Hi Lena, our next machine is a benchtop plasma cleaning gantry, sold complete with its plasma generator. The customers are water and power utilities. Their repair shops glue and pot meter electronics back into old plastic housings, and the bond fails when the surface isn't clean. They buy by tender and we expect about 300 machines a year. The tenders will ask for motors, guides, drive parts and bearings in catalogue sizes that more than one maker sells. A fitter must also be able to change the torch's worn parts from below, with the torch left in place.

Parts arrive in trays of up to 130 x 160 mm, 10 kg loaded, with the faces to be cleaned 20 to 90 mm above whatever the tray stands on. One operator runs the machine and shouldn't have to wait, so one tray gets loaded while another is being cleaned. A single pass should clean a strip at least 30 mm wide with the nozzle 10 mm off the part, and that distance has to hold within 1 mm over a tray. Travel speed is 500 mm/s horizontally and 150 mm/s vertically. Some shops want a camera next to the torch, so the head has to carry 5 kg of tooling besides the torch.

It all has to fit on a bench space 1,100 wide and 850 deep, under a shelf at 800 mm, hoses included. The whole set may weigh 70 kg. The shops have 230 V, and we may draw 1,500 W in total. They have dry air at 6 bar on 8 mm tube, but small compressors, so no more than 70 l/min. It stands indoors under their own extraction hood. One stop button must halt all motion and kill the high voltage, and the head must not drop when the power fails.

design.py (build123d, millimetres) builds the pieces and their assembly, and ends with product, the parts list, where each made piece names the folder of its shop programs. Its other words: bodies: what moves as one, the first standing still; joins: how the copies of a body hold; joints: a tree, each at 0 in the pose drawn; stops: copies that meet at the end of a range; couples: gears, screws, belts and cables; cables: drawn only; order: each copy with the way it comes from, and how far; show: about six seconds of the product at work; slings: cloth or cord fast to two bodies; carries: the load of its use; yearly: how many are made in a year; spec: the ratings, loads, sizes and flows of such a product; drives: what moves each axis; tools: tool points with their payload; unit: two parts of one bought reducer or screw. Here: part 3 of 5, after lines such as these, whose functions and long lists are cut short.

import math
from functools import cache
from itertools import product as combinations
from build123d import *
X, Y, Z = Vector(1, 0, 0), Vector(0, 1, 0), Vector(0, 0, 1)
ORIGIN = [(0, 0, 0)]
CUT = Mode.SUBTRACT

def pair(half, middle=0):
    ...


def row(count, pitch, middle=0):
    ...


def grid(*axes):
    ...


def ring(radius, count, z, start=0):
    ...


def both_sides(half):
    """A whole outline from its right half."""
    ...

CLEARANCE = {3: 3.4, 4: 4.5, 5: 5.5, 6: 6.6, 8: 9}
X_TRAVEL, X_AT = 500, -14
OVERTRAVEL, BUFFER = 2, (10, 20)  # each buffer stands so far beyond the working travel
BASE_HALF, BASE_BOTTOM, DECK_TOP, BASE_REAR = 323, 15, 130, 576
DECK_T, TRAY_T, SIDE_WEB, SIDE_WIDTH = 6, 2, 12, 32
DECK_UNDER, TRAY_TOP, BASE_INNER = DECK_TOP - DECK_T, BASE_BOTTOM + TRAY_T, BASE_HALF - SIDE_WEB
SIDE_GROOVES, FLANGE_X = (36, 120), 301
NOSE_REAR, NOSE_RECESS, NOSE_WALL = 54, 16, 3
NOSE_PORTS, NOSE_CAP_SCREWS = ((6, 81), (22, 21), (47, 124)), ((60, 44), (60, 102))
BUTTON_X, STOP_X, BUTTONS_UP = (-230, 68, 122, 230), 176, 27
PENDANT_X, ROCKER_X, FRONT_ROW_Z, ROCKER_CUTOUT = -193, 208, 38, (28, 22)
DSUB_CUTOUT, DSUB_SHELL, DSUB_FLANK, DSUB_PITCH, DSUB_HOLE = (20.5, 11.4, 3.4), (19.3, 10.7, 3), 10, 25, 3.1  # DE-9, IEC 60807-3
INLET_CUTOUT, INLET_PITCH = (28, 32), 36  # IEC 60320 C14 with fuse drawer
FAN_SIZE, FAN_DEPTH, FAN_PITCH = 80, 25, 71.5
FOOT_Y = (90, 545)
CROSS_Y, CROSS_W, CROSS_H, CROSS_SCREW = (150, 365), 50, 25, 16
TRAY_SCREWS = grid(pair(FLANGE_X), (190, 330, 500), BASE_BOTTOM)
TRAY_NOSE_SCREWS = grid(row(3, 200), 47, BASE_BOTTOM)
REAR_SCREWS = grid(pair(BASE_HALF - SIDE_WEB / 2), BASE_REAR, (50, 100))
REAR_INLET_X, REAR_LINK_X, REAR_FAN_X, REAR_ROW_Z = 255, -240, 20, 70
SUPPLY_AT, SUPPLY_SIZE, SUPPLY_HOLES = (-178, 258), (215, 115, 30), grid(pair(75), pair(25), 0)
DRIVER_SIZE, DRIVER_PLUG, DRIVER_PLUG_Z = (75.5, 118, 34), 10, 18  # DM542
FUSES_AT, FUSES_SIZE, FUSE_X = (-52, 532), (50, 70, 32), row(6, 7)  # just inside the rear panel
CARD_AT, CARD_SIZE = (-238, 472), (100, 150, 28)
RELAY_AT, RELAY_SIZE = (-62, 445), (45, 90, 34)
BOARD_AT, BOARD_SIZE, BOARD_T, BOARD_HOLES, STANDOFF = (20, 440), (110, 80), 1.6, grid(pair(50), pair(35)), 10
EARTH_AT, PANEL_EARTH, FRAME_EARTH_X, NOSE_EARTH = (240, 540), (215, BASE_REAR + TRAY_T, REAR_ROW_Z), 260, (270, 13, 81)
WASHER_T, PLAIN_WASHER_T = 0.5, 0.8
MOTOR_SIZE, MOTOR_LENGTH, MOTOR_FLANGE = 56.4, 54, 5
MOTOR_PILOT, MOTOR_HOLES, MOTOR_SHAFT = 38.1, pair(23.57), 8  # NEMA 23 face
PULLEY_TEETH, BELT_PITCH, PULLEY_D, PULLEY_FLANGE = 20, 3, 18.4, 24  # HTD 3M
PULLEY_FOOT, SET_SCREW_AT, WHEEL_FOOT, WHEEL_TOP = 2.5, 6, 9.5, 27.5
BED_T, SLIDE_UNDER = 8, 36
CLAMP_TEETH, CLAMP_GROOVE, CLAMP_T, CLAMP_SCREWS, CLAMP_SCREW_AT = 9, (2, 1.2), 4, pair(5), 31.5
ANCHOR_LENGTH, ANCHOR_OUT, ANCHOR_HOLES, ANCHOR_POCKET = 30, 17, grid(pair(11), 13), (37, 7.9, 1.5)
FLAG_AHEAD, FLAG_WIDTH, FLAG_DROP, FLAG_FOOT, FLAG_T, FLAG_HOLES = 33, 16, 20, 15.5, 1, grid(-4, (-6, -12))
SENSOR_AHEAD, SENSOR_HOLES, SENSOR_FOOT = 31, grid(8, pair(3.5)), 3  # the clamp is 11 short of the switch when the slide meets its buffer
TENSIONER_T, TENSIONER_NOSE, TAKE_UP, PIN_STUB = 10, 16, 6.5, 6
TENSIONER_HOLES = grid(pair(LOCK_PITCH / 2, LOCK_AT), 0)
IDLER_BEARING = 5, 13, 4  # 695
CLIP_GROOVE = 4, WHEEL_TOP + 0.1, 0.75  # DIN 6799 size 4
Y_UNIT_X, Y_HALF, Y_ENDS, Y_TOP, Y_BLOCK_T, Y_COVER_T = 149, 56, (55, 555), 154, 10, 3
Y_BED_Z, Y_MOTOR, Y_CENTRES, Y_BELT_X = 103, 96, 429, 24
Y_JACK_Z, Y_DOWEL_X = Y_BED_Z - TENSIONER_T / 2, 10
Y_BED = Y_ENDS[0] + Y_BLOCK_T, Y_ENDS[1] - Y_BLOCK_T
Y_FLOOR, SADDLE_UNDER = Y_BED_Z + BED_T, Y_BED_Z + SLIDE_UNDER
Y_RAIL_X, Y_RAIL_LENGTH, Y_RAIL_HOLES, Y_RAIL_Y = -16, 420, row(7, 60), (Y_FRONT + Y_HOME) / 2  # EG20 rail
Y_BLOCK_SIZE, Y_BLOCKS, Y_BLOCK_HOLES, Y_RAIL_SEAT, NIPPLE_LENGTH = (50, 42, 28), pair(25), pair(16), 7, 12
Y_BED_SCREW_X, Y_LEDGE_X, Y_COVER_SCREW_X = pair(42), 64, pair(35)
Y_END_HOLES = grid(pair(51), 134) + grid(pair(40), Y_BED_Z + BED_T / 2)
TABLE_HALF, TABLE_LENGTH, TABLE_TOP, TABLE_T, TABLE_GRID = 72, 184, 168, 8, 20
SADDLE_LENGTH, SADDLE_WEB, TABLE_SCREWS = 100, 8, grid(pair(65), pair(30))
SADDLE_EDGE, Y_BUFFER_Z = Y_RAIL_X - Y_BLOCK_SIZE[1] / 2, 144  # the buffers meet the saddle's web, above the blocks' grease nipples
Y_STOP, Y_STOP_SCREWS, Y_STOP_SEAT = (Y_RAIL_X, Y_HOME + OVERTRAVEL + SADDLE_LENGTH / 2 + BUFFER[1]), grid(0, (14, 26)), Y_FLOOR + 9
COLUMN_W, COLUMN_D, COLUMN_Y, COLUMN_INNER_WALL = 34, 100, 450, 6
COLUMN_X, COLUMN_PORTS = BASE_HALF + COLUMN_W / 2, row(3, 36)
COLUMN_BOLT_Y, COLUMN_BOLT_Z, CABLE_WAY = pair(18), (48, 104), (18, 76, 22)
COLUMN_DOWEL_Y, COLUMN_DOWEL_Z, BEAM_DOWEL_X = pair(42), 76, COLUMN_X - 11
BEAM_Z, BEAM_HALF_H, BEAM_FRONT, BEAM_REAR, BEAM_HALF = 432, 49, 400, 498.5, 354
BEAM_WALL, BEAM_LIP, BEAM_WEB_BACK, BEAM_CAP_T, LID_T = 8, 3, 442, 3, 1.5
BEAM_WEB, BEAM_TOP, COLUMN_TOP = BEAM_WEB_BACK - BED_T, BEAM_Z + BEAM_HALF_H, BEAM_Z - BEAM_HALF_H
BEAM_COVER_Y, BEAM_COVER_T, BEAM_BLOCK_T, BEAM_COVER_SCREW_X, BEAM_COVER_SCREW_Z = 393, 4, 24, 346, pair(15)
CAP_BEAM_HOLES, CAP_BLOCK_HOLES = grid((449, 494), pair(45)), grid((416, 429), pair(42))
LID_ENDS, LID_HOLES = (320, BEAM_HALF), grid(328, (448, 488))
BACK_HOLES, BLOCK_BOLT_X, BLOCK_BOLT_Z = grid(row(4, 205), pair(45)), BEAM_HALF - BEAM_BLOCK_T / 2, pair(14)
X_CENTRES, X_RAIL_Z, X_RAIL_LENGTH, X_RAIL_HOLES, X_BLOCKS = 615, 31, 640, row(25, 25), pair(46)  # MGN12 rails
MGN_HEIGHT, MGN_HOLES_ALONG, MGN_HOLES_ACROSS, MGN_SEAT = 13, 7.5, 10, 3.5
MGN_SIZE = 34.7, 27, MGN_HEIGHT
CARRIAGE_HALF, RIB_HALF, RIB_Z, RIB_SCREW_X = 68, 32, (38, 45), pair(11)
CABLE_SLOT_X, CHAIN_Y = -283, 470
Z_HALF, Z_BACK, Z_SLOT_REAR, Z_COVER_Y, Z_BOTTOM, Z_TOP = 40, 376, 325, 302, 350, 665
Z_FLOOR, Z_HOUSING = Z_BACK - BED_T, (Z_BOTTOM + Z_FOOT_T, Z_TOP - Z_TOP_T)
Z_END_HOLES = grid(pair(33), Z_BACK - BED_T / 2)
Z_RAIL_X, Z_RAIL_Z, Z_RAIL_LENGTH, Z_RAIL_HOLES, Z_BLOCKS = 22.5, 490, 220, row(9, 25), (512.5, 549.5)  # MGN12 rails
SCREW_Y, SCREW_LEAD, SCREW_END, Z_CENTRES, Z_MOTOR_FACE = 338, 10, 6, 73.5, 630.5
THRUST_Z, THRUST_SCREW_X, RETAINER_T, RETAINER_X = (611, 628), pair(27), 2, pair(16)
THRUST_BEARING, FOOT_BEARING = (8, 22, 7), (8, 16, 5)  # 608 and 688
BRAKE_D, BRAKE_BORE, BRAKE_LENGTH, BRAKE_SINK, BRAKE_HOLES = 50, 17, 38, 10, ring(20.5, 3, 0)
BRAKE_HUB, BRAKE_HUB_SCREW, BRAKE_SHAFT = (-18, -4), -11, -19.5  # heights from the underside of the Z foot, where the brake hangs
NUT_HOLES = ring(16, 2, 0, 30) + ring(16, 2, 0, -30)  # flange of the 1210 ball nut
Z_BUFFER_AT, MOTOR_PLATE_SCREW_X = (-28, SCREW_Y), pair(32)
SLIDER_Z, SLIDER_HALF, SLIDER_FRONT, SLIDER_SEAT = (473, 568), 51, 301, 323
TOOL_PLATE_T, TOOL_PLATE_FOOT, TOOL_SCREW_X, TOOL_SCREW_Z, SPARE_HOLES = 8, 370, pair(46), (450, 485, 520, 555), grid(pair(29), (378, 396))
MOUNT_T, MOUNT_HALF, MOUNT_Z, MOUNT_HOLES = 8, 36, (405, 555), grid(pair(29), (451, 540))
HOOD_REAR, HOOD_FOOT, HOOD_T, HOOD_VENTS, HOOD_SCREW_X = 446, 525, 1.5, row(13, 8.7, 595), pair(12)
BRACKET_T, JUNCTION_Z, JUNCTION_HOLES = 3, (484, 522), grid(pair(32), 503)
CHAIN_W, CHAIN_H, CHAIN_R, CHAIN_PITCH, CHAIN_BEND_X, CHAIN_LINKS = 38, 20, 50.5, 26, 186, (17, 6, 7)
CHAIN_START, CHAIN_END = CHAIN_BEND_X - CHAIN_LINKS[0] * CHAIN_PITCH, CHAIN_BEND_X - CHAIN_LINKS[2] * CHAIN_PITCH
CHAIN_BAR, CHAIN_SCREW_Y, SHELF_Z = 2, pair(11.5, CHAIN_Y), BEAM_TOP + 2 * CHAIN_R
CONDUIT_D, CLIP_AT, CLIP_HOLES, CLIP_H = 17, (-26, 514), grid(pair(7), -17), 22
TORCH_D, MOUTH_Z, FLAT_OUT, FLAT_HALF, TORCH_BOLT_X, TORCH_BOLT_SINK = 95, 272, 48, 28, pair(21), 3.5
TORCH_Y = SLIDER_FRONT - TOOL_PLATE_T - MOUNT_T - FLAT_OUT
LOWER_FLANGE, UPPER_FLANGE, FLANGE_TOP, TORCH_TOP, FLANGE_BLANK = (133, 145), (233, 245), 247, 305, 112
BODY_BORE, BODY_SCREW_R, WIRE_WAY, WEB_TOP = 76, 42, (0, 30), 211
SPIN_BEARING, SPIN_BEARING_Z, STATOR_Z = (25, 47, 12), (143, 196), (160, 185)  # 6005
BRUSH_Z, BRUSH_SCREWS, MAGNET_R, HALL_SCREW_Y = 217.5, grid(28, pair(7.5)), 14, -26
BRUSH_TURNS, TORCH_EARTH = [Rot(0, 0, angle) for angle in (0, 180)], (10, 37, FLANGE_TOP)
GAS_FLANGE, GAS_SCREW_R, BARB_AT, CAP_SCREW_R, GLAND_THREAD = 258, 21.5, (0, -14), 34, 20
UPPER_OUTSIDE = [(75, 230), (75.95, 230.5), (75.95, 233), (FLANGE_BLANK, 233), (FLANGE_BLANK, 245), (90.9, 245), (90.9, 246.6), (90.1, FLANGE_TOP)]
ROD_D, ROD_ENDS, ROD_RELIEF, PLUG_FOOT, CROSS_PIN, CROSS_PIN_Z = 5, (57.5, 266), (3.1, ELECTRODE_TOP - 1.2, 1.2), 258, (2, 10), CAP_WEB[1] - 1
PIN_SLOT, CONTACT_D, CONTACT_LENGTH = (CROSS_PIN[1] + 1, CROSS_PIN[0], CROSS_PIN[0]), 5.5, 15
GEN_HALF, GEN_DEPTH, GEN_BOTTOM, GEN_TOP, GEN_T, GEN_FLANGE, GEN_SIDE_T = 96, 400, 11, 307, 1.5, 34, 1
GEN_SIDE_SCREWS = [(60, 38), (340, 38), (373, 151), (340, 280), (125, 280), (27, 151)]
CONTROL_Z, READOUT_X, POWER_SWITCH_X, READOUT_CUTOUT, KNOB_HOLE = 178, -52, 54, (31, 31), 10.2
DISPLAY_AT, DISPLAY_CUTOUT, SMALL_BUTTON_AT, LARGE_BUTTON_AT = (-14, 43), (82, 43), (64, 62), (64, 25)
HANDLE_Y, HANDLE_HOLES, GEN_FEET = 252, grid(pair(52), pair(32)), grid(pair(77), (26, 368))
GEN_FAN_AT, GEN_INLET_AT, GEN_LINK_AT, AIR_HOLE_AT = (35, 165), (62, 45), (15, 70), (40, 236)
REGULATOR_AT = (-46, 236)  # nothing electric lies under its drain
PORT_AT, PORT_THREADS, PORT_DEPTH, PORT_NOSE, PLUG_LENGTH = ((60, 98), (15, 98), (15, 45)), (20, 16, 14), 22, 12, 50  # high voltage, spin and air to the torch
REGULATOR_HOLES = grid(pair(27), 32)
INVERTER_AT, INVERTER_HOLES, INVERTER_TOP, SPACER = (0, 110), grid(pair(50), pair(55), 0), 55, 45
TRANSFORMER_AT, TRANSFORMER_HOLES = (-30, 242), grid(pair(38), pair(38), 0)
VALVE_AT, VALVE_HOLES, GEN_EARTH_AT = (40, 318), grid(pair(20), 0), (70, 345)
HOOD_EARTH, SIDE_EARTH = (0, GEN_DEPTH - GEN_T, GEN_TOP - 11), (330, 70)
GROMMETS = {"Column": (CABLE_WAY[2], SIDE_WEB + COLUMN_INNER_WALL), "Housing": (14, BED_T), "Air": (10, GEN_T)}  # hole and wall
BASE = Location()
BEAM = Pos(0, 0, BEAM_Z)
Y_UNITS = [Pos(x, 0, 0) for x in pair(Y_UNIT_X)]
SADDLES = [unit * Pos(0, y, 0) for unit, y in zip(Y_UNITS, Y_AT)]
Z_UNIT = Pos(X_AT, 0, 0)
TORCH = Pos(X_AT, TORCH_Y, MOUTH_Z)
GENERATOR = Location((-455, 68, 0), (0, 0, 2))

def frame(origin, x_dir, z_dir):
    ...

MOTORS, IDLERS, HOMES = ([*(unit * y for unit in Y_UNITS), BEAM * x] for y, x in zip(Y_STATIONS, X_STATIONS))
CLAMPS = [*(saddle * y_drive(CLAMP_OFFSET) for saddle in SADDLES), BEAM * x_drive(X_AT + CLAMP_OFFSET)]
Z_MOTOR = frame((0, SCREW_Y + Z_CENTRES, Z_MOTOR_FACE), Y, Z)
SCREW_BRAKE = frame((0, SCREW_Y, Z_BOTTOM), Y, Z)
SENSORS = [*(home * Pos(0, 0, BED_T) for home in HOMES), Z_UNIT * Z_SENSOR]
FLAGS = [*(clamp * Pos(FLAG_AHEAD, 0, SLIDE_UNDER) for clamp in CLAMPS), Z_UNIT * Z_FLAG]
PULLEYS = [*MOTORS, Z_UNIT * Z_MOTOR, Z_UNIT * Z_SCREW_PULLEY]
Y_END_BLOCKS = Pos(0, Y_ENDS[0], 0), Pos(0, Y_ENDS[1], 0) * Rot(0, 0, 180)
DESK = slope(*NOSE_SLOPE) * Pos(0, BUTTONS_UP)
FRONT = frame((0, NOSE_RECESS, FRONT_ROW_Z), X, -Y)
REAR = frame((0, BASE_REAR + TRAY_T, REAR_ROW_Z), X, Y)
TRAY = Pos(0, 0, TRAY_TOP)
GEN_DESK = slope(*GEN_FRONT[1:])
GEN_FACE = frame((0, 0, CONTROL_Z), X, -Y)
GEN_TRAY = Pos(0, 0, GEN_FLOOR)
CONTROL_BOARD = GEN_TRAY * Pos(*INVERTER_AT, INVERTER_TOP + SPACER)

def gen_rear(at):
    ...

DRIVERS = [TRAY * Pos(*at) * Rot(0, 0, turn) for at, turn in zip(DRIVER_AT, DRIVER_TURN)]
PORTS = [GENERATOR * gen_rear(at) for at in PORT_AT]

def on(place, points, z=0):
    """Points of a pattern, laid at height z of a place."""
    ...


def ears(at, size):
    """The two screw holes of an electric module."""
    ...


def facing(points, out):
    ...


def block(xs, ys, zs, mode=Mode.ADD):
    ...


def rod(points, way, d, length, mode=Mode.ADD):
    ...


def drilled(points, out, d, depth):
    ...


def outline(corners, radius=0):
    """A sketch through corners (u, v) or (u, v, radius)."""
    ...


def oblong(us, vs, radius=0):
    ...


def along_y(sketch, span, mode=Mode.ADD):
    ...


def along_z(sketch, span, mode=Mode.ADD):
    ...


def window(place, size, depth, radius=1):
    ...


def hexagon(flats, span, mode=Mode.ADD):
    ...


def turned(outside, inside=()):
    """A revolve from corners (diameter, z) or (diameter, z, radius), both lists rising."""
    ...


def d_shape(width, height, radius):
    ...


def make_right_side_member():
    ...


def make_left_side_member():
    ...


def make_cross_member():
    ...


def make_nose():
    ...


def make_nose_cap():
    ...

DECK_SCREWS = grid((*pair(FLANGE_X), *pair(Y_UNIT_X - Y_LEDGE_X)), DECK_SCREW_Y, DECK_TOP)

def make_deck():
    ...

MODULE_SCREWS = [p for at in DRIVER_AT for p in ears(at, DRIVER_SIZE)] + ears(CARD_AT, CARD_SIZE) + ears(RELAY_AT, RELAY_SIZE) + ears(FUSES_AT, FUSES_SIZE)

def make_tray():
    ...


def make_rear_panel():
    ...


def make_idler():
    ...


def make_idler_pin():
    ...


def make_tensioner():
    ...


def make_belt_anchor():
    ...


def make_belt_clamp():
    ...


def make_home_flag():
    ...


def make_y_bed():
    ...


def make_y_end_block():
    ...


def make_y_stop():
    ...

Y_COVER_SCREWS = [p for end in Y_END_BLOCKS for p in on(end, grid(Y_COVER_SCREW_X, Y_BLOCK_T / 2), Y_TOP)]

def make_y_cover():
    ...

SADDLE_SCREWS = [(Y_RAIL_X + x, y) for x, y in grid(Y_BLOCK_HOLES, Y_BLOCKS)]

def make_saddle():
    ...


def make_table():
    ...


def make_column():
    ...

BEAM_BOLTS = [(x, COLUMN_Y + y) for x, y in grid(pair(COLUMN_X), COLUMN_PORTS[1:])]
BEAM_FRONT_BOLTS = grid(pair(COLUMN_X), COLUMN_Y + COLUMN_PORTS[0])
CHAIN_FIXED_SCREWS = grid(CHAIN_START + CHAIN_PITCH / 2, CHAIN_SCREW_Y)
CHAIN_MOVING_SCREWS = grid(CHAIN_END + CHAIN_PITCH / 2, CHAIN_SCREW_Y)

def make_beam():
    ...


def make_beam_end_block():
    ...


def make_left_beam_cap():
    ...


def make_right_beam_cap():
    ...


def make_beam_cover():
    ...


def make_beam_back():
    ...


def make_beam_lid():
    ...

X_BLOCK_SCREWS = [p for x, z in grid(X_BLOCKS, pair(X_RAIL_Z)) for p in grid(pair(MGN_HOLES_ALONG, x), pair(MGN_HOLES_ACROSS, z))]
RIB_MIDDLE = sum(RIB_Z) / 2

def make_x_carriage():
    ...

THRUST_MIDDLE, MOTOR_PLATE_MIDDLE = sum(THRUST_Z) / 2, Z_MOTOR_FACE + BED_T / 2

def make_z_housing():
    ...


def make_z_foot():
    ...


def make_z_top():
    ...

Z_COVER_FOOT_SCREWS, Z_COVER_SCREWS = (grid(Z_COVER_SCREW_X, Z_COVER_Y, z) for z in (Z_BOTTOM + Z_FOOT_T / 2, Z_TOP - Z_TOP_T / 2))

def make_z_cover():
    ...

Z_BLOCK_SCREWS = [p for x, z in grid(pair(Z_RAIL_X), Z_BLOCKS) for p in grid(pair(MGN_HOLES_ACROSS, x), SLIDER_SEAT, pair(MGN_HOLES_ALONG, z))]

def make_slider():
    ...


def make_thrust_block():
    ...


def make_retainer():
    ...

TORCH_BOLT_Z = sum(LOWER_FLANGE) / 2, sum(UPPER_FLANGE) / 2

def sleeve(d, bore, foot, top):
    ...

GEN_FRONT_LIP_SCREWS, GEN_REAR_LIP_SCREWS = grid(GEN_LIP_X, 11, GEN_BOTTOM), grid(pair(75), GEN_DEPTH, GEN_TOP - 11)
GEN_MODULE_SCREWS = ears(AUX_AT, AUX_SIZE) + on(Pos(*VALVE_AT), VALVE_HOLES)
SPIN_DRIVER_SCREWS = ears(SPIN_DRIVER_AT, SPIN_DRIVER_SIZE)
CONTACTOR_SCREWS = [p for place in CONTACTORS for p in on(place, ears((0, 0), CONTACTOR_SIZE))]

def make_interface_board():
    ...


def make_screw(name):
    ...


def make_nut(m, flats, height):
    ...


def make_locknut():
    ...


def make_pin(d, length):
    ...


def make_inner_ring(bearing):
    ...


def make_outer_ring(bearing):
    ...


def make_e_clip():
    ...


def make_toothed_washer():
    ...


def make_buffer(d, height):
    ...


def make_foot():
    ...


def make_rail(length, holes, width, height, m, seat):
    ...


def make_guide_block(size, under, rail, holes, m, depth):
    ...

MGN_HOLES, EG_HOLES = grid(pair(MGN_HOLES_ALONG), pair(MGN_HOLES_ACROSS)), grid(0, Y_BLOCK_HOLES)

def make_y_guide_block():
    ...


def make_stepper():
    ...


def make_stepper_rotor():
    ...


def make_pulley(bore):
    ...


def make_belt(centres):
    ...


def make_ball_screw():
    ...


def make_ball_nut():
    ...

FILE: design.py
def chain_pivots():
    low, (lower, bent, upper) = BEAM_TOP + CHAIN_H / 2, CHAIN_LINKS
    bend = [(CHAIN_BEND_X + CHAIN_R * math.sin(math.pi * k / bent), low + CHAIN_R * (1 - math.cos(math.pi * k / bent))) for k in range(bent)]
    return [(CHAIN_START + k * CHAIN_PITCH, low) for k in range(lower)] + bend + [(CHAIN_BEND_X - k * CHAIN_PITCH, low + 2 * CHAIN_R) for k in range(upper + 1)]


def make_drag_chain():
    pivots = chain_pivots()
    links = [Location(((a[0] + b[0]) / 2, (a[1] + b[1]) / 2), math.degrees(math.atan2(b[1] - a[1], b[0] - a[0]))) for a, b in zip(pivots, pivots[1:])]
    rim, sides = (CHAIN_H - CHAIN_BAR) / 2, pair(CHAIN_W / 2, CHAIN_Y)
    with BuildSketch() as cheeks:
        with Locations(*links):
            RectangleRounded(CHAIN_PITCH - 0.8, CHAIN_H, 2)
        with Locations(*pivots[1:-1]):
            Circle(CHAIN_H / 2 - 1)
    with BuildSketch() as bars:
        with Locations(*(link * Pos(0, -rim) for link in links), *(link * Pos(0, rim) for link in links[1:-1])):
            Rectangle(CHAIN_PITCH - 9, CHAIN_BAR)
    with BuildPart() as chain:
        along_y(bars.sketch, sides)
        along_y(cheeks.sketch, (sides[0], sides[0] + 4))
        along_y(cheeks.sketch, (sides[1] - 4, sides[1]))
        for y, out in zip(sides, (-Y, Y)):
            drilled([(x, y, z) for x, z in pivots[1:-1]], out, 7, 1)
        along_y(Pos(CHAIN_START, BEAM_TOP + CHAIN_H) * outline([(0, 0), (0, -9), (CHAIN_PITCH - 3, 0)]), sides, CUT)  # the fixed end's bracket tapers
        drilled(on(BASE, CHAIN_FIXED_SCREWS, BEAM_TOP), -Z, CLEARANCE[3], CHAIN_BAR)
        block((CHAIN_END, CHAIN_END + CHAIN_PITCH), (sides[0] + 4, sides[1] - 4), (SHELF_Z, SHELF_Z + CHAIN_H), CUT)
        block((CHAIN_END + 4, CHAIN_END + CHAIN_PITCH - 4), sides, (SHELF_Z, SHELF_Z + CHAIN_BAR))
        drilled(on(BASE, CHAIN_MOVING_SCREWS, SHELF_Z), -Z, CLEARANCE[3], CHAIN_BAR)
    return chain.part


# ---- Bought: controls and fittings
def make_button(d):
    with BuildPart() as button:
        turned([(d - 4, -26), (d - 4, -14), (d, -14), (d, 0), (d + 4, 0), (d + 4, 1), (d + 1, 2.5), (d - 2, 2.5), (d - 2, 1.5), (d - 3, 1.5), (d - 3, 3)])
    return button.part


def make_stop_button():
    with BuildPart() as stop:
        turned([(20, -34), (20, -14), (22, -14), (22, 0), (26, 0), (25, 5), (18, 5), (18, 11), (29, 11), (29, 21)])
        fillet(stop.edges().sort_by(Axis.Z)[-1], 6)
    return stop.part


def make_power_switch():
    with BuildPart() as switch:
        turned([(20, -36), (20, -14), (22, -14), (22, 0), (28, 0), (28, 7), (25, 7), (25, 9), (28, 9), (27, 17), (24, 19)])
        drilled([(0, 0, 19)], Z, 16, 1)
    return switch.part


def make_power_knob():
    with BuildPart() as knob:
        turned([(9, -24), (9, -9), (10, -9), (10, 0), (30, 0), (30, 2), (26, 4), (20, 5), (18, 17), (16, 18)])
        rod(ring(10.3, 12, 6), Z, 3, 12, CUT)
    return knob.part


def snap_in(bezel, cutout, depth, panel):
    """Bezel, body and two barbs of a device that snaps into a panel."""
    along_z(oblong(pair(bezel[0] / 2), pair(bezel[1] / 2), 1.5), (0, bezel[2]))
    along_z(oblong(pair(cutout[0] / 2 - 0.1), pair(cutout[1] / 2 - 0.1), 1.2), (-depth, 0))
    along_y(outline(both_sides([(cutout[0] / 2 - 0.2, -panel - 5), (cutout[0] / 2 + 0.4, -panel - 0.05)])), pair(4))


def make_rocker_switch():
    with BuildPart() as rocker:
        snap_in((32, 26, 2), ROCKER_CUTOUT, 24, NOSE_WALL)
        along_y(outline([(-11, 2), (11, 2), (11, 3), (0, 3.5), (-11, 7)]), pair(9))
    return rocker.part


def make_display():
    with BuildPart() as display:
        snap_in((88, 49, 2.5), DISPLAY_CUTOUT, 20, GEN_T)
        window(Pos(0, 0, 2.5), (64, 28), 1)
    return display.part


def make_pressure_readout():
    with BuildPart() as readout:
        snap_in((35, 35, 5), READOUT_CUTOUT, 28, GEN_T)
        window(Pos(0, 4, 5), (26, 18), 1)
        for x in row(3, 9):
            block(pair(3, x), (-13, -10), (5, 6))
    return readout.part


def make_glass(size):
    with BuildPart() as glass:
        along_z(oblong(pair(size[0] / 2), pair(size[1] / 2), 1), (-1, -0.3))
    return glass.part


def make_d_socket():
    with BuildPart() as socket:
        along_z(oblong(pair(15.5), pair(6.3), 1.5), (0, 1))
        along_z(d_shape(*DSUB_SHELL), (-4.5, 0))
        block(pair(7), pair(2.5), (-10, -4.5))
        along_z(outline(both_sides([(7, -4), (8.4, 4)]), 2), (1, 7))
        drilled(grid(row(5, 2.77), 1.4, 7) + grid(row(4, 2.77), -1.4, 7), Z, 1.1, 5)
        drilled(grid(pair(DSUB_PITCH / 2), 0, 1), Z, 3.2, 1)
    return socket.part


def make_mains_inlet():
    with BuildPart() as inlet:
        along_z(oblong(pair(22), pair(17.5), 4), (0, 3))
        along_z(oblong(pair(INLET_CUTOUT[0] / 2 - 0.3), pair(INLET_CUTOUT[1] / 2 - 0.3), 2), (-36, 0))
        along_z(outline(both_sides([(12, -4), (12, 8), (7, 13)])), (-13, 3), CUT)
        for x, y in ((-7, 2), (7, 2), (0, 6)):
            block(pair(1, x), pair(2, y), (-13, 0))
        drilled(grid(pair(INLET_PITCH / 2), 0, 3), Z, CLEARANCE[3], 3)
    return inlet.part


def make_fan():
    with BuildPart() as fan:
        along_z(oblong(pair(FAN_SIZE / 2), pair(FAN_SIZE / 2), 4), (-FAN_DEPTH, 0))
        drilled(ORIGIN, Z, FAN_SIZE - 4, FAN_DEPTH)
        rod([(0, 0, -2)], -Z, 32, FAN_DEPTH - 2)
        block(pair(FAN_SIZE / 2), pair(2), (-FAN_DEPTH, 2 - FAN_DEPTH))
        with Locations((0, 0, -11)), PolarLocations(25, 7):
            Box(22, 18, 1.2, rotation=(45, 0, 0))
        drilled(grid(pair(FAN_PITCH / 2), pair(FAN_PITCH / 2), 0), Z, CLEARANCE[4], FAN_DEPTH)
    return fan.part


def make_handle():
    with BuildPart() as handle:
        along_z(oblong(pair(58), pair(40), 5), (0, 1.5))
        along_z(oblong(pair(47), (-46, 26), 10), (1.5, 7))
        along_z(oblong(pair(40), (-39, 19), 4), (1.5, 7), CUT)
        rod([(-34, 22.5, 4.5)], X, 9, 68)
        drilled(on(BASE, HANDLE_HOLES), -Z, CLEARANCE[3], 1.5)
    return handle.part


def make_gland():
    with BuildPart() as gland:
        turned([(GLAND_THREAD, -8), (GLAND_THREAD, 0), (24, 0), (24, 19), (21, 22)])
        hexagon(28, (0, 5))
        hexagon(27, (8, 17))
        drilled([(0, 0, 22)], Z, CONDUIT_D + 0.2, 16)
        drilled([(0, 0, 22)], Z, 16, 30)
    return gland.part


def make_panel_socket(m):
    with BuildPart() as socket:
        turned([(m - 4, -PORT_DEPTH), (m - 4, -8), (m, -8), (m, 0), (m + 6, 0), (m + 6, 3), (m, 3), (m, PORT_NOSE)])
    return socket.part


def make_plug(m):
    with BuildPart() as plug:
        turned([(m + 5, 3), (m + 5, 18), (m + 1, 18), (m + 1, PLUG_LENGTH - 10), (10, PLUG_LENGTH)])
        drilled(ORIGIN, -Z, m, PORT_NOSE + 2)
    return plug.part


def make_air_bulkhead():
    m = PORT_THREADS[2]
    with BuildPart() as bulkhead:
        rod([(0, 0, PORT_NOSE)], -Z, m, PORT_NOSE + PORT_DEPTH)
        hexagon(17, (0, 4))
        drilled([(0, 0, PORT_NOSE)], Z, 6.1, PORT_NOSE + PORT_DEPTH)
    return bulkhead.part


def make_grommet(hole, wall):
    with BuildPart() as grommet:
        turned([(hole + 2, -wall - 1.5), (hole + 3, -wall), (hole, -wall), (hole, 0), (hole + 3, 0), (hole + 2, 1.5)], [(hole - 3, -wall - 1.5), (hole - 3, 1.5)])
    return grommet.part


def make_conduit_clip():
    with BuildPart() as clip:
        rod([(0, 0, 4)], Z, 27, CLIP_H - 4)
        block(pair(12), (-22, -11), (0, CLIP_H))
        block((-19, -11), pair(4), (8, 18))  # latch
        rod([(13.5, 0, 4)], Z, 6, CLIP_H - 4)  # hinge of the outer half
        block((-17, 0), pair(0.25), (0, CLIP_H), CUT)
        drilled([(0, 0, CLIP_H)], Z, CONDUIT_D + 1, CLIP_H)
        drilled(on(BASE, CLIP_HOLES), -Z, CLEARANCE[3], CLIP_H)
    return clip.part


def make_junction_box():
    with BuildPart() as box:
        along_y(oblong(pair(Z_HALF - 1), JUNCTION_Z, 2), (Z_BACK, Z_BACK + 22))
        drilled([(x, Z_BACK, z) for x, z in JUNCTION_HOLES], -Y, CLEARANCE[3], 22)
        drilled([(0, Z_BACK, JUNCTION_HOLES[0][1])], -Y, 19, 2)
    return box.part


def make_regulator():
    with BuildPart() as regulator:
        block(pair(32), (-20, 38), (0, 2))
        block(pair(20), pair(20), (2, 50))
        rod([(0, 20, 30)], Y, 34, 24)
        rod([(0, 44, 30)], Y, 28, 32)
        rod([(0, -20, 30)], -Y, 34, 70)  # filter bowl
        rod([(0, -90, 30)], -Y, 9, 12)  # its drain cock
        rod([(20, 0, 30)], X, 14, 26)
        rod([(40, 8, 30)], -Y, 15, 22)
        drilled([(40, -14, 30)], -Y, 8, 12)  # push-in elbow for 8 mm tube
        rod([(-20, 0, 30)], -X, 12, 14)
        drilled(on(BASE, REGULATOR_HOLES), -Z, CLEARANCE[3], 2)
    return regulator.part


# ---- Bought: electrics
def make_module(size):
    """A cased module with two ears and two rows of terminals on its top."""
    width, length, height = size
    with BuildPart() as module:
        block(pair(width / 2), pair(length / 2), (0, 2))
        along_z(oblong(pair(width / 2), pair(length / 2 - 9), 2), (2, height - 6))
        for y in pair(length / 2 - 16):
            block(pair(width / 2 - 4), pair(4, y), (height - 6, height))
        drilled(on(BASE, ears((0, 0), size)), -Z, CLEARANCE[3], 2)
    return module.part


def make_stepper_driver():
    width, length, height = DRIVER_SIZE
    with BuildPart() as unit:
        block(pair(width / 2), pair(length / 2), (0, 2))
        along_z(oblong(pair(width / 2), pair(length / 2 - 9), 2), (2, height))
        for y in pair(28):  # signal plug, and power and motor plug
            block((width / 2, width / 2 + DRIVER_PLUG), pair(15.5, y), pair(6, DRIVER_PLUG_Z))
        block((width / 2, width / 2 + 1), pair(10.5), pair(4, DRIVER_PLUG_Z))  # current and step switches
        drilled(on(BASE, ears((0, 0), DRIVER_SIZE)), -Z, CLEARANCE[3], 2)
    return unit.part


def make_fuse_block():
    plain = make_module(FUSES_SIZE)
    with BuildPart() as fuses:
        add(plain)
        for x in FUSE_X:
            block(pair(2.5, x), pair(9.5), pair(6, FUSES_SIZE[2]))
    return fuses.part


def make_power_supply():
    length, width, height = SUPPLY_SIZE
    with BuildPart() as supply:
        block(pair(length / 2), pair(width / 2), (0, height))
        block((length / 2 - 16, length / 2), pair(width / 2 - 2), (16, height), CUT)
        drilled([(-50, 0, height)], Z, 58, 1)
        drilled(SUPPLY_HOLES, -Z, 4, 6)
    return supply.part


def make_home_switch():
    with BuildPart() as switch:
        block(pair(3), pair(6.7), (0, 13))
        block(pair(3), pair(2.5), (4, 13), CUT)
        block((3, 12), pair(6.7), (0, SENSOR_FOOT))
        drilled(on(BASE, SENSOR_HOLES), -Z, 3.2, SENSOR_FOOT)
    return switch.part


def make_hall_sensor():
    with BuildPart() as sensor:
        block(pair(4), (HALL_SCREW_Y - 4, -10), (-3, 0))
        drilled([(0, HALL_SCREW_Y, 0)], Z, 3.2, 3)
    return sensor.part


def make_air_barb():
    with BuildPart() as barb:
        turned([(5, -6), (5, 0), (4, 3), (4, 7), (4.8, 7), (3.8, 11)])
        hexagon(7, (0, 3))
        drilled([(0, 0, 11)], Z, 2.8, 17)
    return barb.part


def make_socket_contact():
    with BuildPart() as contact:
        rod(ORIGIN, Z, CONTACT_D, CONTACT_LENGTH)
        drilled(ORIGIN, -Z, 3.96, 9)  # its spring band grips the 4 mm pin
    return contact.part


def make_terminal_boot():
    with BuildPart() as boot:  # stretched over contact and lead, and squeezed in the gas cap's tower
        turned([(13, -1.5), (14.9, 0), (14.9, 19), (7, 23), (7, 26)], [(CONTACT_D - 0.2, -1.5), (CONTACT_D - 0.2, CONTACT_LENGTH), (3.85, CONTACT_LENGTH), (3.85, 26)])
    return boot.part


def make_inverter():
    with BuildPart() as inverter:
        block(pair(60), pair(70), (0, INVERTER_TOP))
        for x in row(10, 8.5):
            block(pair(2.7, x), pair(70), (0, INVERTER_TOP - 10), CUT)
        for x in row(4, 22):
            block(pair(8, x), (-22, -2), (INVERTER_TOP, INVERTER_TOP + 5))
        rod(grid(pair(18), 20, INVERTER_TOP), Z, 30, 35)
        block(pair(40), (52, 66), (INVERTER_TOP, INVERTER_TOP + 14))
        drilled(INVERTER_HOLES, -Z, 4, 10)
        drilled(on(BASE, BOARD_HOLES, INVERTER_TOP), Z, 3, 7)
    return inverter.part


def make_transformer():
    with BuildPart() as transformer:
        along_z(oblong(pair(46), pair(46), 6), (0, 14))
        block(pair(46), pair(15), (14, 100))
        rod([(0, 0, 24)], Z, 76, 62)
        rod([(0, 28, 86)], Z, 14, 24)
        drilled(TRANSFORMER_HOLES, -Z, 4, 10)
    return transformer.part

def make_air_valve():
    with BuildPart() as valve:
        block(pair(25), pair(11), (0, 2))
        block(pair(13), pair(13), (2, 28))
        rod([(0, 0, 28)], Z, 24, 32)
        rod([(0, -19, 15)], Y, 11, 38)
        rod([(-14, -19, 15)], X, 12, 28)  # branch tee on the outlet
        drilled(on(BASE, VALVE_HOLES), -Z, CLEARANCE[3], 2)
    return valve.part


# ---- Screws: for each fixing its screw, the body that carries it, and its places
def fixing(screw, place, points, out=Z, body="frame"):
    return screw, body, [place * spot for spot in facing(points, out)]


def at_both_ends(screw, place, x, points):
    return screw, "frame", [place * spot for side in (-1, 1) for spot in facing([(side * x, *p) for p in points], X * side)]


def level(points, z):
    return on(BASE, points, z)


SLIDES = "left table", "right table", "carriage", "slider"
FAN_HOLES = grid(pair(FAN_PITCH / 2), pair(FAN_PITCH / 2))
FANS = [REAR * Pos(REAR_FAN_X, 0, -TRAY_T), GENERATOR * gen_rear(GEN_FAN_AT) * Pos(0, 0, -GEN_T)]
INLETS = [REAR * Pos(REAR_INLET_X, 0) * Rot(0, 0, 180), GENERATOR * gen_rear(GEN_INLET_AT)]
D_SOCKETS = [FRONT * Pos(PENDANT_X, 0), REAR * Pos(REAR_LINK_X, 0) * Rot(0, 0, 180), GENERATOR * gen_rear(GEN_LINK_AT)]
FIXINGS = {
    "cross members": at_both_ends("Cap screw M6x20", BASE, BASE_HALF - 6.5, [p for y in CROSS_Y for p in grid(pair(CROSS_SCREW, y), Y_BED_Z - CROSS_H / 2)]),
    "nose caps": at_both_ends("Button screw M3x8", BASE, BASE_HALF + TRAY_T, NOSE_PORTS),
    "nose": at_both_ends("Button screw M3x8", BASE, BASE_HALF + TRAY_T, NOSE_CAP_SCREWS),
    "tray": fixing("Button screw M4x8", BASE, TRAY_SCREWS + TRAY_NOSE_SCREWS, -Z),
    "supply": fixing("Button screw M4x6", Pos(*SUPPLY_AT, BASE_BOTTOM), SUPPLY_HOLES, -Z),
    "modules": fixing("Button screw M3x6", TRAY, level(MODULE_SCREWS, 2)),
    "interface board": fixing("Button screw M3x6", Pos(*BOARD_AT), level(BOARD_HOLES, BASE_BOTTOM + STANDOFF + BOARD_T)),
    "frame earth": fixing("Button screw M4x6", BASE, [(FRAME_EARTH_X, CROSS_Y[1], Y_BED_Z + WASHER_T)]),
    "nose earth": fixing("Button screw M4x6", Pos(0, WASHER_T, 0), [NOSE_EARTH], Y),
    "rear panel": fixing("Button screw M4x10", Pos(0, TRAY_T, 0), REAR_SCREWS, Y),
    "deck": fixing("Countersunk screw M5x16", BASE, DECK_SCREWS),
    "columns": at_both_ends("Cap screw M8x20", Pos(0, COLUMN_Y, 0), BASE_HALF + COLUMN_INNER_WALL, grid(COLUMN_BOLT_Y, COLUMN_BOLT_Z)),
    "beam": fixing("Cap screw M6x20", BASE, level(BEAM_BOLTS, COLUMN_TOP + BEAM_WALL)),
    "beam front": fixing("Cap screw M6x16", BASE, level(BEAM_FRONT_BOLTS, COLUMN_TOP + BEAM_LIP)),
    "X rails": fixing("Cap screw M3x10", BEAM, grid(X_RAIL_HOLES[::2], BEAM_WEB - MGN_SEAT, pair(X_RAIL_Z)), -Y),
    "beam end blocks": fixing("Cap screw M5x16", BEAM, grid(pair(BLOCK_BOLT_X), BEAM_WEB_BACK, BLOCK_BOLT_Z), Y),
    "beam caps": at_both_ends("Button screw M3x8", BEAM, BEAM_HALF + BEAM_CAP_T, CAP_BEAM_HOLES + CAP_BLOCK_HOLES),
    "X tension": fixing("Cap screw M4x40", BEAM, [(BEAM_HALF + BEAM_CAP_T, BEAM_WEB_BACK + TENSIONER_T / 2, 0)], X),
    "beam cover": fixing("Button screw M4x10", BEAM, grid(pair(BEAM_COVER_SCREW_X), BEAM_COVER_Y, BEAM_COVER_SCREW_Z), -Y),
    "beam back": fixing("Button screw M3x6", BEAM, [(x, BEAM_REAR + LID_T, z) for x, z in BACK_HOLES], Y),
    "beam lids": fixing("Button screw M3x6", BASE, [(side * x, y, BEAM_TOP + LID_T) for side in (-1, 1) for x, y in LID_HOLES]),
    "X carriage": fixing("Cap screw M3x20", Z_UNIT * BEAM, [(x, BEAM_FRONT + 4, z) for x, z in X_BLOCK_SCREWS], -Y, "carriage"),
    "Z housing": fixing("Button screw M4x16", Z_UNIT * BEAM, grid(RIB_SCREW_X, Z_FLOOR, pair(RIB_MIDDLE)), -Y, "carriage"),
    "Z rails": fixing("Cap screw M3x10", Z_UNIT * Pos(0, 0, Z_RAIL_Z), grid(pair(Z_RAIL_X), Z_FLOOR - MGN_SEAT, Z_RAIL_HOLES[::2]), -Y, "carriage"),
    "junction box": fixing("Cap screw M3x25", Z_UNIT, [(x, Z_BACK + 22, z) for x, z in JUNCTION_HOLES], Y, "carriage"),
    "thrust block": fixing("Button screw M4x16", Z_UNIT, grid(THRUST_SCREW_X, Z_BACK, THRUST_MIDDLE), Y, "carriage"),
    "retainer": fixing("Button screw M3x8", Z_UNIT, grid(RETAINER_X, SCREW_Y, THRUST_Z[1] + RETAINER_T), Z, "carriage"),
    "Z motor": fixing("Cap screw M4x20", Z_UNIT * Z_MOTOR, grid(MOTOR_HOLES, MOTOR_HOLES, BED_T + PLAIN_WASHER_T), Z, "carriage"),
    "motor plate": fixing("Cap screw M4x16", Z_UNIT, grid(MOTOR_PLATE_SCREW_X, Z_FLOOR, MOTOR_PLATE_MIDDLE), -Y, "carriage"),
    "Z foot": fixing("Button screw M4x16", Z_UNIT, level(Z_END_HOLES, Z_BOTTOM), -Z, "carriage"),
    "brake hub": fixing("Set screw M4x5", Z_UNIT * SCREW_BRAKE, [(7.5, 0, BRAKE_HUB_SCREW)], X, "ball screw"),
    "screw brake": fixing("Cap screw M3x35", Z_UNIT * SCREW_BRAKE, level(BRAKE_HOLES, BRAKE_SINK - BRAKE_LENGTH), -Z, "carriage"),
    "Z top": fixing("Countersunk screw M4x12", Z_UNIT, level(Z_END_HOLES, Z_TOP), Z, "carriage"),
    "Z cover": fixing("Button screw M3x8", Z_UNIT, Z_COVER_SCREWS, -Y, "carriage"),
    "Z cover foot": fixing("Countersunk screw M3x8", Z_UNIT, Z_COVER_FOOT_SCREWS, -Y, "carriage"),
    "motor hood": fixing("Cap screw M4x12", Z_UNIT, grid(HOOD_SCREW_X, HOOD_REAR + BRACKET_T, MOTOR_PLATE_MIDDLE), Y, "carriage"),
    "conduit clip": fixing("Cap screw M3x25", Z_UNIT * Pos(*CLIP_AT), level(CLIP_HOLES, SHELF_Z + CLIP_H), Z, "carriage"),
    "chain, fixed end": fixing("Button screw M3x8", BASE, level(CHAIN_FIXED_SCREWS, BEAM_TOP + CHAIN_BAR)),
    "chain, moving end": fixing("Button screw M3x6", BASE, level(CHAIN_MOVING_SCREWS, SHELF_Z + CHAIN_BAR), Z, "carriage"),
    "ball nut": fixing("Cap screw M4x16", Z_UNIT * Pos(0, SCREW_Y, SLIDER_Z[0] - 10), NUT_HOLES, -Z, "slider"),
    "slider": fixing("Cap screw M3x35", Z_UNIT, Z_BLOCK_SCREWS, -Y, "slider"),
    "tool plate": fixing("Cap screw M4x12", Z_UNIT, grid(TOOL_SCREW_X, SLIDER_FRONT - 4, TOOL_SCREW_Z[1:]), -Y, "slider"),
    "torch mount": fixing("Cap screw M5x12", Z_UNIT, [(x, TORCH_Y + FLAT_OUT + 3.5, z) for x, z in MOUNT_HOLES], -Y, "slider"),
    "torch": fixing("Cap screw M5x100", TORCH, grid(TORCH_BOLT_X, TORCH_BOLT_SINK - FLAT_OUT, TORCH_BOLT_Z), -Y, "slider"),
    "lower flange": fixing("Cap screw M3x16", TORCH, ring(BODY_SCREW_R, 4, LOWER_FLANGE[0] + 3, 45), -Z, "slider"),
    "upper flange": fixing("Cap screw M3x20", TORCH, ring(BODY_SCREW_R, 4, FLANGE_TOP, 45), Z, "slider"),
    "torch earth": fixing("Button screw M4x6", TORCH * Pos(0, 0, WASHER_T), [TORCH_EARTH], Z, "slider"),
    "Hall sensor": fixing("Button screw M3x8", TORCH, [(0, HALL_SCREW_Y, UPPER_OUTSIDE[0][1] - 3)], -Z, "slider"),
    "gas cap": fixing("Cap screw M3x20", TORCH, ring(GAS_SCREW_R, 4, GAS_FLANGE, 45), Z, "slider"),
    "torch cap": fixing("Cap screw M4x60", TORCH, ring(CAP_SCREW_R, 2, TORCH_TOP - 4.5), Z, "slider"),
    "generator feet": fixing("Button screw M3x10", GENERATOR, level(GEN_FEET, 6), -Z),
    "inverter": fixing("Button screw M4x8", GENERATOR * Pos(*INVERTER_AT, GEN_BOTTOM), INVERTER_HOLES, -Z),
    "transformer": fixing("Button screw M4x8", GENERATOR * Pos(*TRANSFORMER_AT, GEN_BOTTOM), TRANSFORMER_HOLES, -Z),
    "generator modules": fixing("Button screw M3x6", GENERATOR * GEN_TRAY, level(GEN_MODULE_SCREWS, 2)),
    "spin driver": fixing("Button screw M3x6", GENERATOR * GEN_TRAY, level(SPIN_DRIVER_SCREWS, 2)),
    "contactors": fixing("Button screw M3x6", GENERATOR * Pos(0, -2), CONTACTOR_SCREWS, -Y),
    "control board": fixing("Button screw M3x6", GENERATOR * CONTROL_BOARD, level(BOARD_HOLES, BOARD_T)),
    "regulator": fixing("Button screw M3x6", GENERATOR * gen_rear(REGULATOR_AT), level(REGULATOR_HOLES, 2)),
    "handle": fixing("Button screw M3x6", GENERATOR * Pos(0, HANDLE_Y), level(HANDLE_HOLES, GEN_TOP + 1.5)),
    "hood, front": fixing("Button screw M3x6", GENERATOR, GEN_FRONT_LIP_SCREWS, -Z),
    "hood, rear": fixing("Button screw M3x6", GENERATOR, GEN_REAR_LIP_SCREWS, Y),
    "sides, chassis": at_both_ends("Button screw M3x6", GENERATOR, GEN_HALF + GEN_SIDE_T, GEN_SIDE_SCREWS[:3]),
    "sides, hood": at_both_ends("Button screw M3x6", GENERATOR, GEN_HALF + GEN_SIDE_T, GEN_SIDE_SCREWS[3:]),
}
for n, (unit, saddle, slide) in enumerate(zip(Y_UNITS, SADDLES, SLIDES), 1):
    FIXINGS[f"bed {n}"] = fixing("Cap screw M5x16", unit, grid(Y_BED_SCREW_X, CROSS_Y, Y_FLOOR))
    FIXINGS[f"Y rail {n}"] = fixing("Cap screw M5x14", unit * Pos(Y_RAIL_X, Y_RAIL_Y), grid(0, Y_RAIL_HOLES, Y_FLOOR + Y_RAIL_SEAT))
    FIXINGS[f"Y stop {n}"] = fixing("Cap screw M5x16", unit * Pos(*Y_STOP), level(Y_STOP_SCREWS, Y_STOP_SEAT))
    for end, place in zip(("front", "rear"), Y_END_BLOCKS):
        FIXINGS[f"{end} block {n}"] = fixing("Button screw M3x16", unit * place, [(x, 0, z) for x, z in Y_END_HOLES], -Y)
    FIXINGS[f"Y tension {n}"] = fixing("Cap screw M4x20", unit, [(Y_BELT_X, Y_ENDS[1], Y_JACK_Z)], Y)
    FIXINGS[f"Y cover {n}"] = fixing("Countersunk screw M3x8", unit, Y_COVER_SCREWS)
    FIXINGS[f"saddle {n}"] = fixing("Cap screw M5x12", saddle, level(SADDLE_SCREWS, SADDLE_UNDER + SADDLE_WEB - 2), Z, slide)
    FIXINGS[f"table {n}"] = fixing("Countersunk screw M5x16", saddle, level(TABLE_SCREWS, TABLE_TOP), Z, slide)
for n, (motor, idler, clamp, slide, web) in enumerate(zip(MOTORS, IDLERS, CLAMPS, SLIDES, (SADDLE_WEB, SADDLE_WEB, 6)), 1):
    FIXINGS[f"motor {n}"] = fixing("Cap screw M4x12", motor, grid(MOTOR_HOLES, MOTOR_HOLES, -MOTOR_FLANGE), -Z)
    FIXINGS[f"tensioner {n}"] = fixing("Cap screw M4x16", idler, level(TENSIONER_HOLES, BED_T + PLAIN_WASHER_T))
    FIXINGS[f"clamp {n}"] = fixing("Cap screw M3x10", clamp, grid(CLAMP_SCREWS, PULLEY_D / 2 - CLAMP_T, CLAMP_SCREW_AT), -Y, slide)
    FIXINGS[f"anchor {n}"] = fixing("Button screw M3x12", clamp, level(ANCHOR_HOLES, SLIDE_UNDER + web), Z, slide)
for n, (sensor, flag, slide) in enumerate(zip(SENSORS, FLAGS, SLIDES), 1):
    FIXINGS[f"switch {n}"] = fixing("Button screw M3x8", sensor, level(SENSOR_HOLES, SENSOR_FOOT), Z, "carriage" if slide == "slider" else "frame")
    FIXINGS[f"flag {n}"] = fixing("Button screw M3x6", flag, level(FLAG_HOLES, -FLAG_T), -Z, slide)
ROTORS = "Y1 rotor", "Y2 rotor", "X rotor", "Z rotor", "ball screw"
for n, (pulley, rotor) in enumerate(zip(PULLEYS, ROTORS), 1):
    FIXINGS[f"pulley {n}"] = fixing("Set screw M4x5" if rotor == "ball screw" else "Set screw M4x4", pulley, [(7.5, 0, SET_SCREW_AT)], X, rotor)
for n, (fan, inlet, panel) in enumerate(zip(FANS, INLETS, (TRAY_T, GEN_T)), 1):
    FIXINGS[f"fan {n}"] = fixing("Button screw M4x35", fan, level(FAN_HOLES, panel))
    FIXINGS[f"inlet {n}"] = fixing("Button screw M3x8", inlet, grid(pair(INLET_PITCH / 2), 0, 3))
for n, socket in enumerate(D_SOCKETS, 1):
    FIXINGS[f"socket {n}"] = fixing("Jack post M3x6", socket, grid(pair(DSUB_PITCH / 2), 0, 1))
for n, turn in enumerate(BRUSH_TURNS, 1):
    FIXINGS[f"brush holder {n}"] = fixing("Cap screw M3x20", TORCH * turn, level(BRUSH_SCREWS, WEB_TOP + 13), Z, "slider")
    FIXINGS[f"brush {n}"] = fixing("Set screw M6x6", TORCH * turn, [(36, 0, BRUSH_Z)], X, "slider")

# Washers under the screws that stand in slots
WASHERS = [(key, place * Pos(0, 0, -PLAIN_WASHER_T)) for key in ("tensioner 1", "tensioner 2", "tensioner 3", "Z motor") for place in FIXINGS[key][2]]

# Nuts behind thin sheet: for each fixing the length that it grips
CLINCHED = {"Tray-1": {"modules": 2 + TRAY_T},
            "Generator chassis-1": {"generator feet": 5 + GEN_T, "generator modules": 2 + GEN_T, "spin driver": 2 + GEN_T, "contactors": 2 + GEN_T,
                                    "regulator": 2 + GEN_T, "sides, chassis": GEN_SIDE_T + GEN_T},
            "Generator hood-1": {"handle": 1.5 + GEN_T, "hood, front": 2 * GEN_T, "hood, rear": 2 * GEN_T, "sides, hood": GEN_SIDE_T + GEN_T}}
NUTS = {"Clinch nut": {key: grip for grips in CLINCHED.values() for key, grip in grips.items()},
        "Nut M3": {"inlet 1": 3 + TRAY_T, "inlet 2": 3 + GEN_T, "socket 2": 1 + TRAY_T, "socket 3": 1 + GEN_T},
        "Fan nut": {"fan 1": TRAY_T + FAN_DEPTH, "fan 2": GEN_T + FAN_DEPTH},
        "Motor nut": {"Z motor": PLAIN_WASHER_T + BED_T + MOTOR_FLANGE}}


def nut_places(name):
    return [(key, behind(place, grip)) for key, grip in NUTS[name].items() for place in FIXINGS[key][2]]


def nuts(name, nut):
    return [place * nut for _, place in nut_places(name)]


def screws(name):
    return [place * make_screw(name) for screw, _, places in FIXINGS.values() if screw == name for place in places]


def copies(piece, places):
    return [place * piece for place in places]


def behind(place, panel):
    """Where a nut lies behind a panel."""
    return place * Pos(0, 0, -panel) * Rot(180, 0, 0)


BUTTONS = [*(DESK * Pos(x, 0) for x in BUTTON_X), GENERATOR * GEN_DESK * Pos(*SMALL_BUTTON_AT)]
STOP, START, POWER_SWITCH = DESK * Pos(STOP_X, 0), GENERATOR * GEN_DESK * Pos(*LARGE_BUTTON_AT), GENERATOR * GEN_FACE * Pos(POWER_SWITCH_X, 0)
DISPLAY, READOUT = GENERATOR * GEN_DESK * Pos(*DISPLAY_AT), GENERATOR * GEN_FACE * Pos(READOUT_X, 0)
EARTHS = [(Pos(*EARTH_AT, BASE_BOTTOM), TRAY_T), (frame(PANEL_EARTH, X, -Y), TRAY_T),
          (GENERATOR * Pos(*GEN_EARTH_AT, GEN_BOTTOM), GEN_T), (GENERATOR * frame(HOOD_EARTH, X, -Y), GEN_T),
          *((GENERATOR * frame((side * (GEN_HALF + GEN_SIDE_T), *SIDE_EARTH), Y, X * -side), GEN_SIDE_T) for side in (-1, 1))]
EARTH_SCREWS = [FIXINGS[key][2][0] * Pos(0, 0, -WASHER_T) for key in ("frame earth", "nose earth", "torch earth")]
X_RAILS = [BEAM * frame((0, BEAM_WEB, z), X, -Y) for z in pair(X_RAIL_Z)]
Z_RAILS = [Z_UNIT * frame((x, Z_FLOOR, 0), Z, -Y) for x in pair(Z_RAIL_X)]
IDLER_BEARINGS = [idler * Pos(0, 0, z) for idler in IDLERS for z in (WHEEL_FOOT, WHEEL_TOP - IDLER_BEARING[2])]
SCREW = Z_UNIT * Pos(0, SCREW_Y, 0)
THRUST_BEARINGS = [SCREW * Pos(0, 0, THRUST_Z[1] - k * THRUST_BEARING[2]) for k in (2, 1)]
SPIN_BEARINGS = [TORCH * Pos(0, 0, z) for z in SPIN_BEARING_Z]
BEAM_ENDS = [BEAM * Rot(0, angle, 0) * Pos(BEAM_HALF, 0, 0) for angle in (180, 0)]
BRUSHES = [TORCH * turn * frame((18, 0, BRUSH_Z), Y, X) for turn in BRUSH_TURNS]
TERMINAL = TORCH * Pos(0, 0, PLUG_FOOT)
LUGS = [place * Pos(0, 0, t) for place, t in EARTHS]

if __name__ == "__main__":
    assembly = Compound(children=[
        BASE * make_deck(),  # Deck-1
        BASE * make_left_side_member(),  # Left side member-1
        BASE * make_right_side_member(),  # Right side member-1
        *copies(make_cross_member(), [Pos(0, y, Y_BED_Z - CROSS_H / 2) for y in CROSS_Y]),  # Cross member
        *copies(make_pin(6, 16), facing([(x - 8, y, Y_BED_Z - CROSS_H / 2) for y in CROSS_Y for x in pair(BASE_INNER)], X)),  # Dowel 6x16
        *copies(make_pin(6, 16), [unit * Pos(Y_DOWEL_X, y, Y_BED_Z - 9) for unit in Y_UNITS for y in CROSS_Y]),  # Dowel 6x16
        *copies(make_pin(6, 16), [frame((side * (BASE_HALF - 9), COLUMN_Y + y, COLUMN_DOWEL_Z), Y, X * side) for side in (-1, 1) for y in COLUMN_DOWEL_Y]),  # Dowel 6x16
        BASE * make_nose(),  # Nose-1
        *copies(make_nose_cap(), [Pos(-BASE_HALF - TRAY_T, 0, 0), Pos(BASE_HALF, 0, 0)]),  # Nose cap
        BASE * make_tray(),  # Tray-1
        BASE * make_rear_panel(),  # Rear panel-1
        *copies(make_foot(), [Pos(*p) for p in grid(pair(FLANGE_X), FOOT_Y)]),  # Foot
        *copies(make_button(16), BUTTONS),  # Push button
        *copies(make_nut(16, 19, 3), map(behind, [*BUTTONS, PORTS[1]], [NOSE_WALL] * 4 + [GEN_T] * 2)),  # Panel nut M16
        STOP * make_stop_button(),  # Stop button-1
        *copies(make_nut(22, 26, 4), map(behind, (STOP, START, POWER_SWITCH), (NOSE_WALL, GEN_T, GEN_T))),  # Panel nut M22
        FRONT * Pos(ROCKER_X, 0) * make_rocker_switch(),  # Rocker switch-1
        *copies(make_d_socket(), D_SOCKETS),  # D socket
        *copies(make_mains_inlet(), INLETS),  # Mains inlet
        *copies(make_fan(), FANS),  # Fan
        *copies(make_pin(4, 12), [place for place, _ in EARTHS]),  # Earth stud
        *copies(make_toothed_washer(), LUGS + EARTH_SCREWS),  # Toothed washer
        *copies(make_nut(4, 7, 3.2), [place * Pos(0, 0, WASHER_T) for place in LUGS]),  # Nut M4
        TRAY * Pos(*SUPPLY_AT) * make_power_supply(),  # Power supply-1
        *copies(make_stepper_driver(), DRIVERS),  # Stepper driver
        TRAY * Pos(*FUSES_AT) * make_fuse_block(),  # Fuse block-1
        TRAY * Pos(*CARD_AT) * make_module(CARD_SIZE),  # Motion controller-1
        TRAY * Pos(*RELAY_AT) * make_module(RELAY_SIZE),  # Safety relay-1
        *copies(sleeve(4.2, 3, 0, STANDOFF), facing(on(Pos(*BOARD_AT), BOARD_HOLES, BASE_BOTTOM), Z)),  # Standoff
        Pos(*BOARD_AT, BASE_BOTTOM + STANDOFF) * make_interface_board(),  # Interface board-1

        *copies(make_y_bed(), Y_UNITS),  # Y bed
        *copies(make_y_end_block(), [unit * end for unit in Y_UNITS for end in Y_END_BLOCKS]),  # Y end block
        *copies(make_y_stop(), [unit * Pos(*Y_STOP) for unit in Y_UNITS]),  # Y stop
        *copies(make_y_cover(), Y_UNITS),  # Y cover
        *copies(make_rail(Y_RAIL_LENGTH, Y_RAIL_HOLES, 20, 15.5, 5, Y_RAIL_SEAT), [unit * frame((Y_RAIL_X, Y_RAIL_Y, Y_FLOOR), Y, Z) for unit in Y_UNITS]),  # Y rail
        *copies(make_y_guide_block(), [saddle * frame((Y_RAIL_X, y, Y_FLOOR), out, Z) for saddle in SADDLES for y, out in zip(Y_BLOCKS, (-Y, Y))]),  # Y guide block
        *copies(make_saddle(), SADDLES),  # Saddle
        *copies(make_table(), [saddle * Pos(0, 0, TABLE_TOP) for saddle in SADDLES]),  # Table

        *copies(make_stepper(), MOTORS),  # Stepper
        *copies(make_stepper_rotor(), MOTORS),  # Stepper rotor
        *copies(make_pulley(MOTOR_SHAFT), PULLEYS[:4]),  # Pulley
        PULLEYS[4] * make_pulley(SCREW_END),  # Driven pulley-1
        *copies(make_belt(Y_CENTRES), MOTORS[:2]),  # Y belt
        MOTORS[2] * make_belt(X_CENTRES),  # X belt-1
        *copies(make_tensioner(), IDLERS),  # Tensioner
        *copies(make_idler_pin(), IDLERS),  # Idler pin
        *copies(make_idler(), [idler * Pos(0, 0, WHEEL_FOOT) for idler in IDLERS]),  # Idler
        *copies(make_inner_ring(IDLER_BEARING), IDLER_BEARINGS),  # Idler bearing inner
        *copies(make_outer_ring(IDLER_BEARING), IDLER_BEARINGS),  # Idler bearing outer
        *copies(make_e_clip(), [idler * Pos(0, 0, CLIP_GROOVE[1]) * Rot(0, 0, 180) for idler in IDLERS]),  # Idler clip
        *copies(make_belt_anchor(), CLAMPS),  # Belt anchor
        *copies(make_belt_clamp(), CLAMPS),  # Belt clamp
        *copies(make_home_switch(), SENSORS),  # Home switch
        *copies(make_home_flag(), FLAGS),  # Home flag
        *copies(make_buffer(*BUFFER), [unit * frame((Y_RAIL_X, y, Y_BUFFER_Z), X, way) for unit in Y_UNITS for y, way in ((Y_BED[0], Y), (Y_STOP[1], -Y))]),  # Y buffer
        *copies(make_buffer(*BUFFER), [end * frame((-BEAM_BLOCK_T, BEAM_FRONT + 3, 0), Y, -X) for end in BEAM_ENDS]),  # Buffer

        *copies(make_column(), [Pos(-COLUMN_X, COLUMN_Y) * Rot(0, 0, 180), Pos(COLUMN_X, COLUMN_Y)]),  # Column
        frame((-BASE_INNER, COLUMN_Y + CABLE_WAY[0], CABLE_WAY[1]), Y, X) * make_grommet(*GROMMETS["Column"]),  # Column grommet-1
        BEAM * make_beam(),  # Beam-1
        *copies(make_beam_end_block(), BEAM_ENDS),  # Beam end block
        BEAM_ENDS[0] * make_left_beam_cap(),  # Left beam cap-1
        BEAM_ENDS[1] * make_right_beam_cap(),  # Right beam cap-1
        BEAM * make_beam_cover(),  # Beam cover-1
        BEAM * Pos(0, BEAM_REAR, 0) * make_beam_back(),  # Beam back-1
        *copies(make_beam_lid(), [Pos(0, 0, BEAM_TOP + LID_T / 2) * Rot(0, angle, 0) for angle in (180, 0)]),  # Beam lid
        *copies(make_rail(X_RAIL_LENGTH, X_RAIL_HOLES, 12, 8, 3, MGN_SEAT), X_RAILS),  # X rail
        *copies(make_guide_block(MGN_SIZE, 3, (12, 8), MGN_HOLES, 3, 3.5), [rail * Pos(X_AT + x, 0) for rail in X_RAILS for x in X_BLOCKS]),  # X guide block
        Z_UNIT * BEAM * make_x_carriage(),  # X carriage-1
        *copies(make_pin(4, 12), facing(grid(X_AT, Z_BACK - 6, pair(RIB_MIDDLE, BEAM_Z)), Y)),  # Dowel 4x12
        *copies(make_pin(4, 12), [Pos(x, COLUMN_Y, COLUMN_TOP - 7) for x in pair(BEAM_DOWEL_X)]),  # Dowel 4x12
        BASE * make_drag_chain(),  # Drag chain-1

        Z_UNIT * make_z_housing(),  # Z housing-1
        Z_UNIT * Pos(0, 0, Z_HOUSING[0]) * make_z_foot(),  # Z foot-1
        Z_UNIT * Pos(0, 0, Z_TOP) * make_z_top(),  # Z top-1
        Z_UNIT * make_z_cover(),  # Z cover-1
        *copies(make_rail(Z_RAIL_LENGTH, Z_RAIL_HOLES, 12, 8, 3, MGN_SEAT), [rail * Pos(Z_RAIL_Z, 0) for rail in Z_RAILS]),  # Z rail
        *copies(make_guide_block(MGN_SIZE, 3, (12, 8), MGN_HOLES, 3, 3.5), [rail * Pos(z, 0) for rail in Z_RAILS for z in Z_BLOCKS]),  # Z guide block
        Z_UNIT * make_slider(),  # Slider-1
        SCREW * make_ball_screw(),  # Ball screw-1

        SCREW * Pos(0, 0, SLIDER_Z[0]) * make_ball_nut(),  # Ball nut-1
        Z_UNIT * make_thrust_block(),  # Thrust block-1
        *copies(make_inner_ring(THRUST_BEARING), THRUST_BEARINGS),  # Thrust bearing inner
        *copies(make_outer_ring(THRUST_BEARING), THRUST_BEARINGS),  # Thrust bearing outer
        SCREW * Pos(0, 0, THRUST_Z[1]) * make_retainer(),  # Retainer-1
        SCREW * Pos(0, 0, THRUST_Z[1]) * make_locknut(),  # Locknut-1
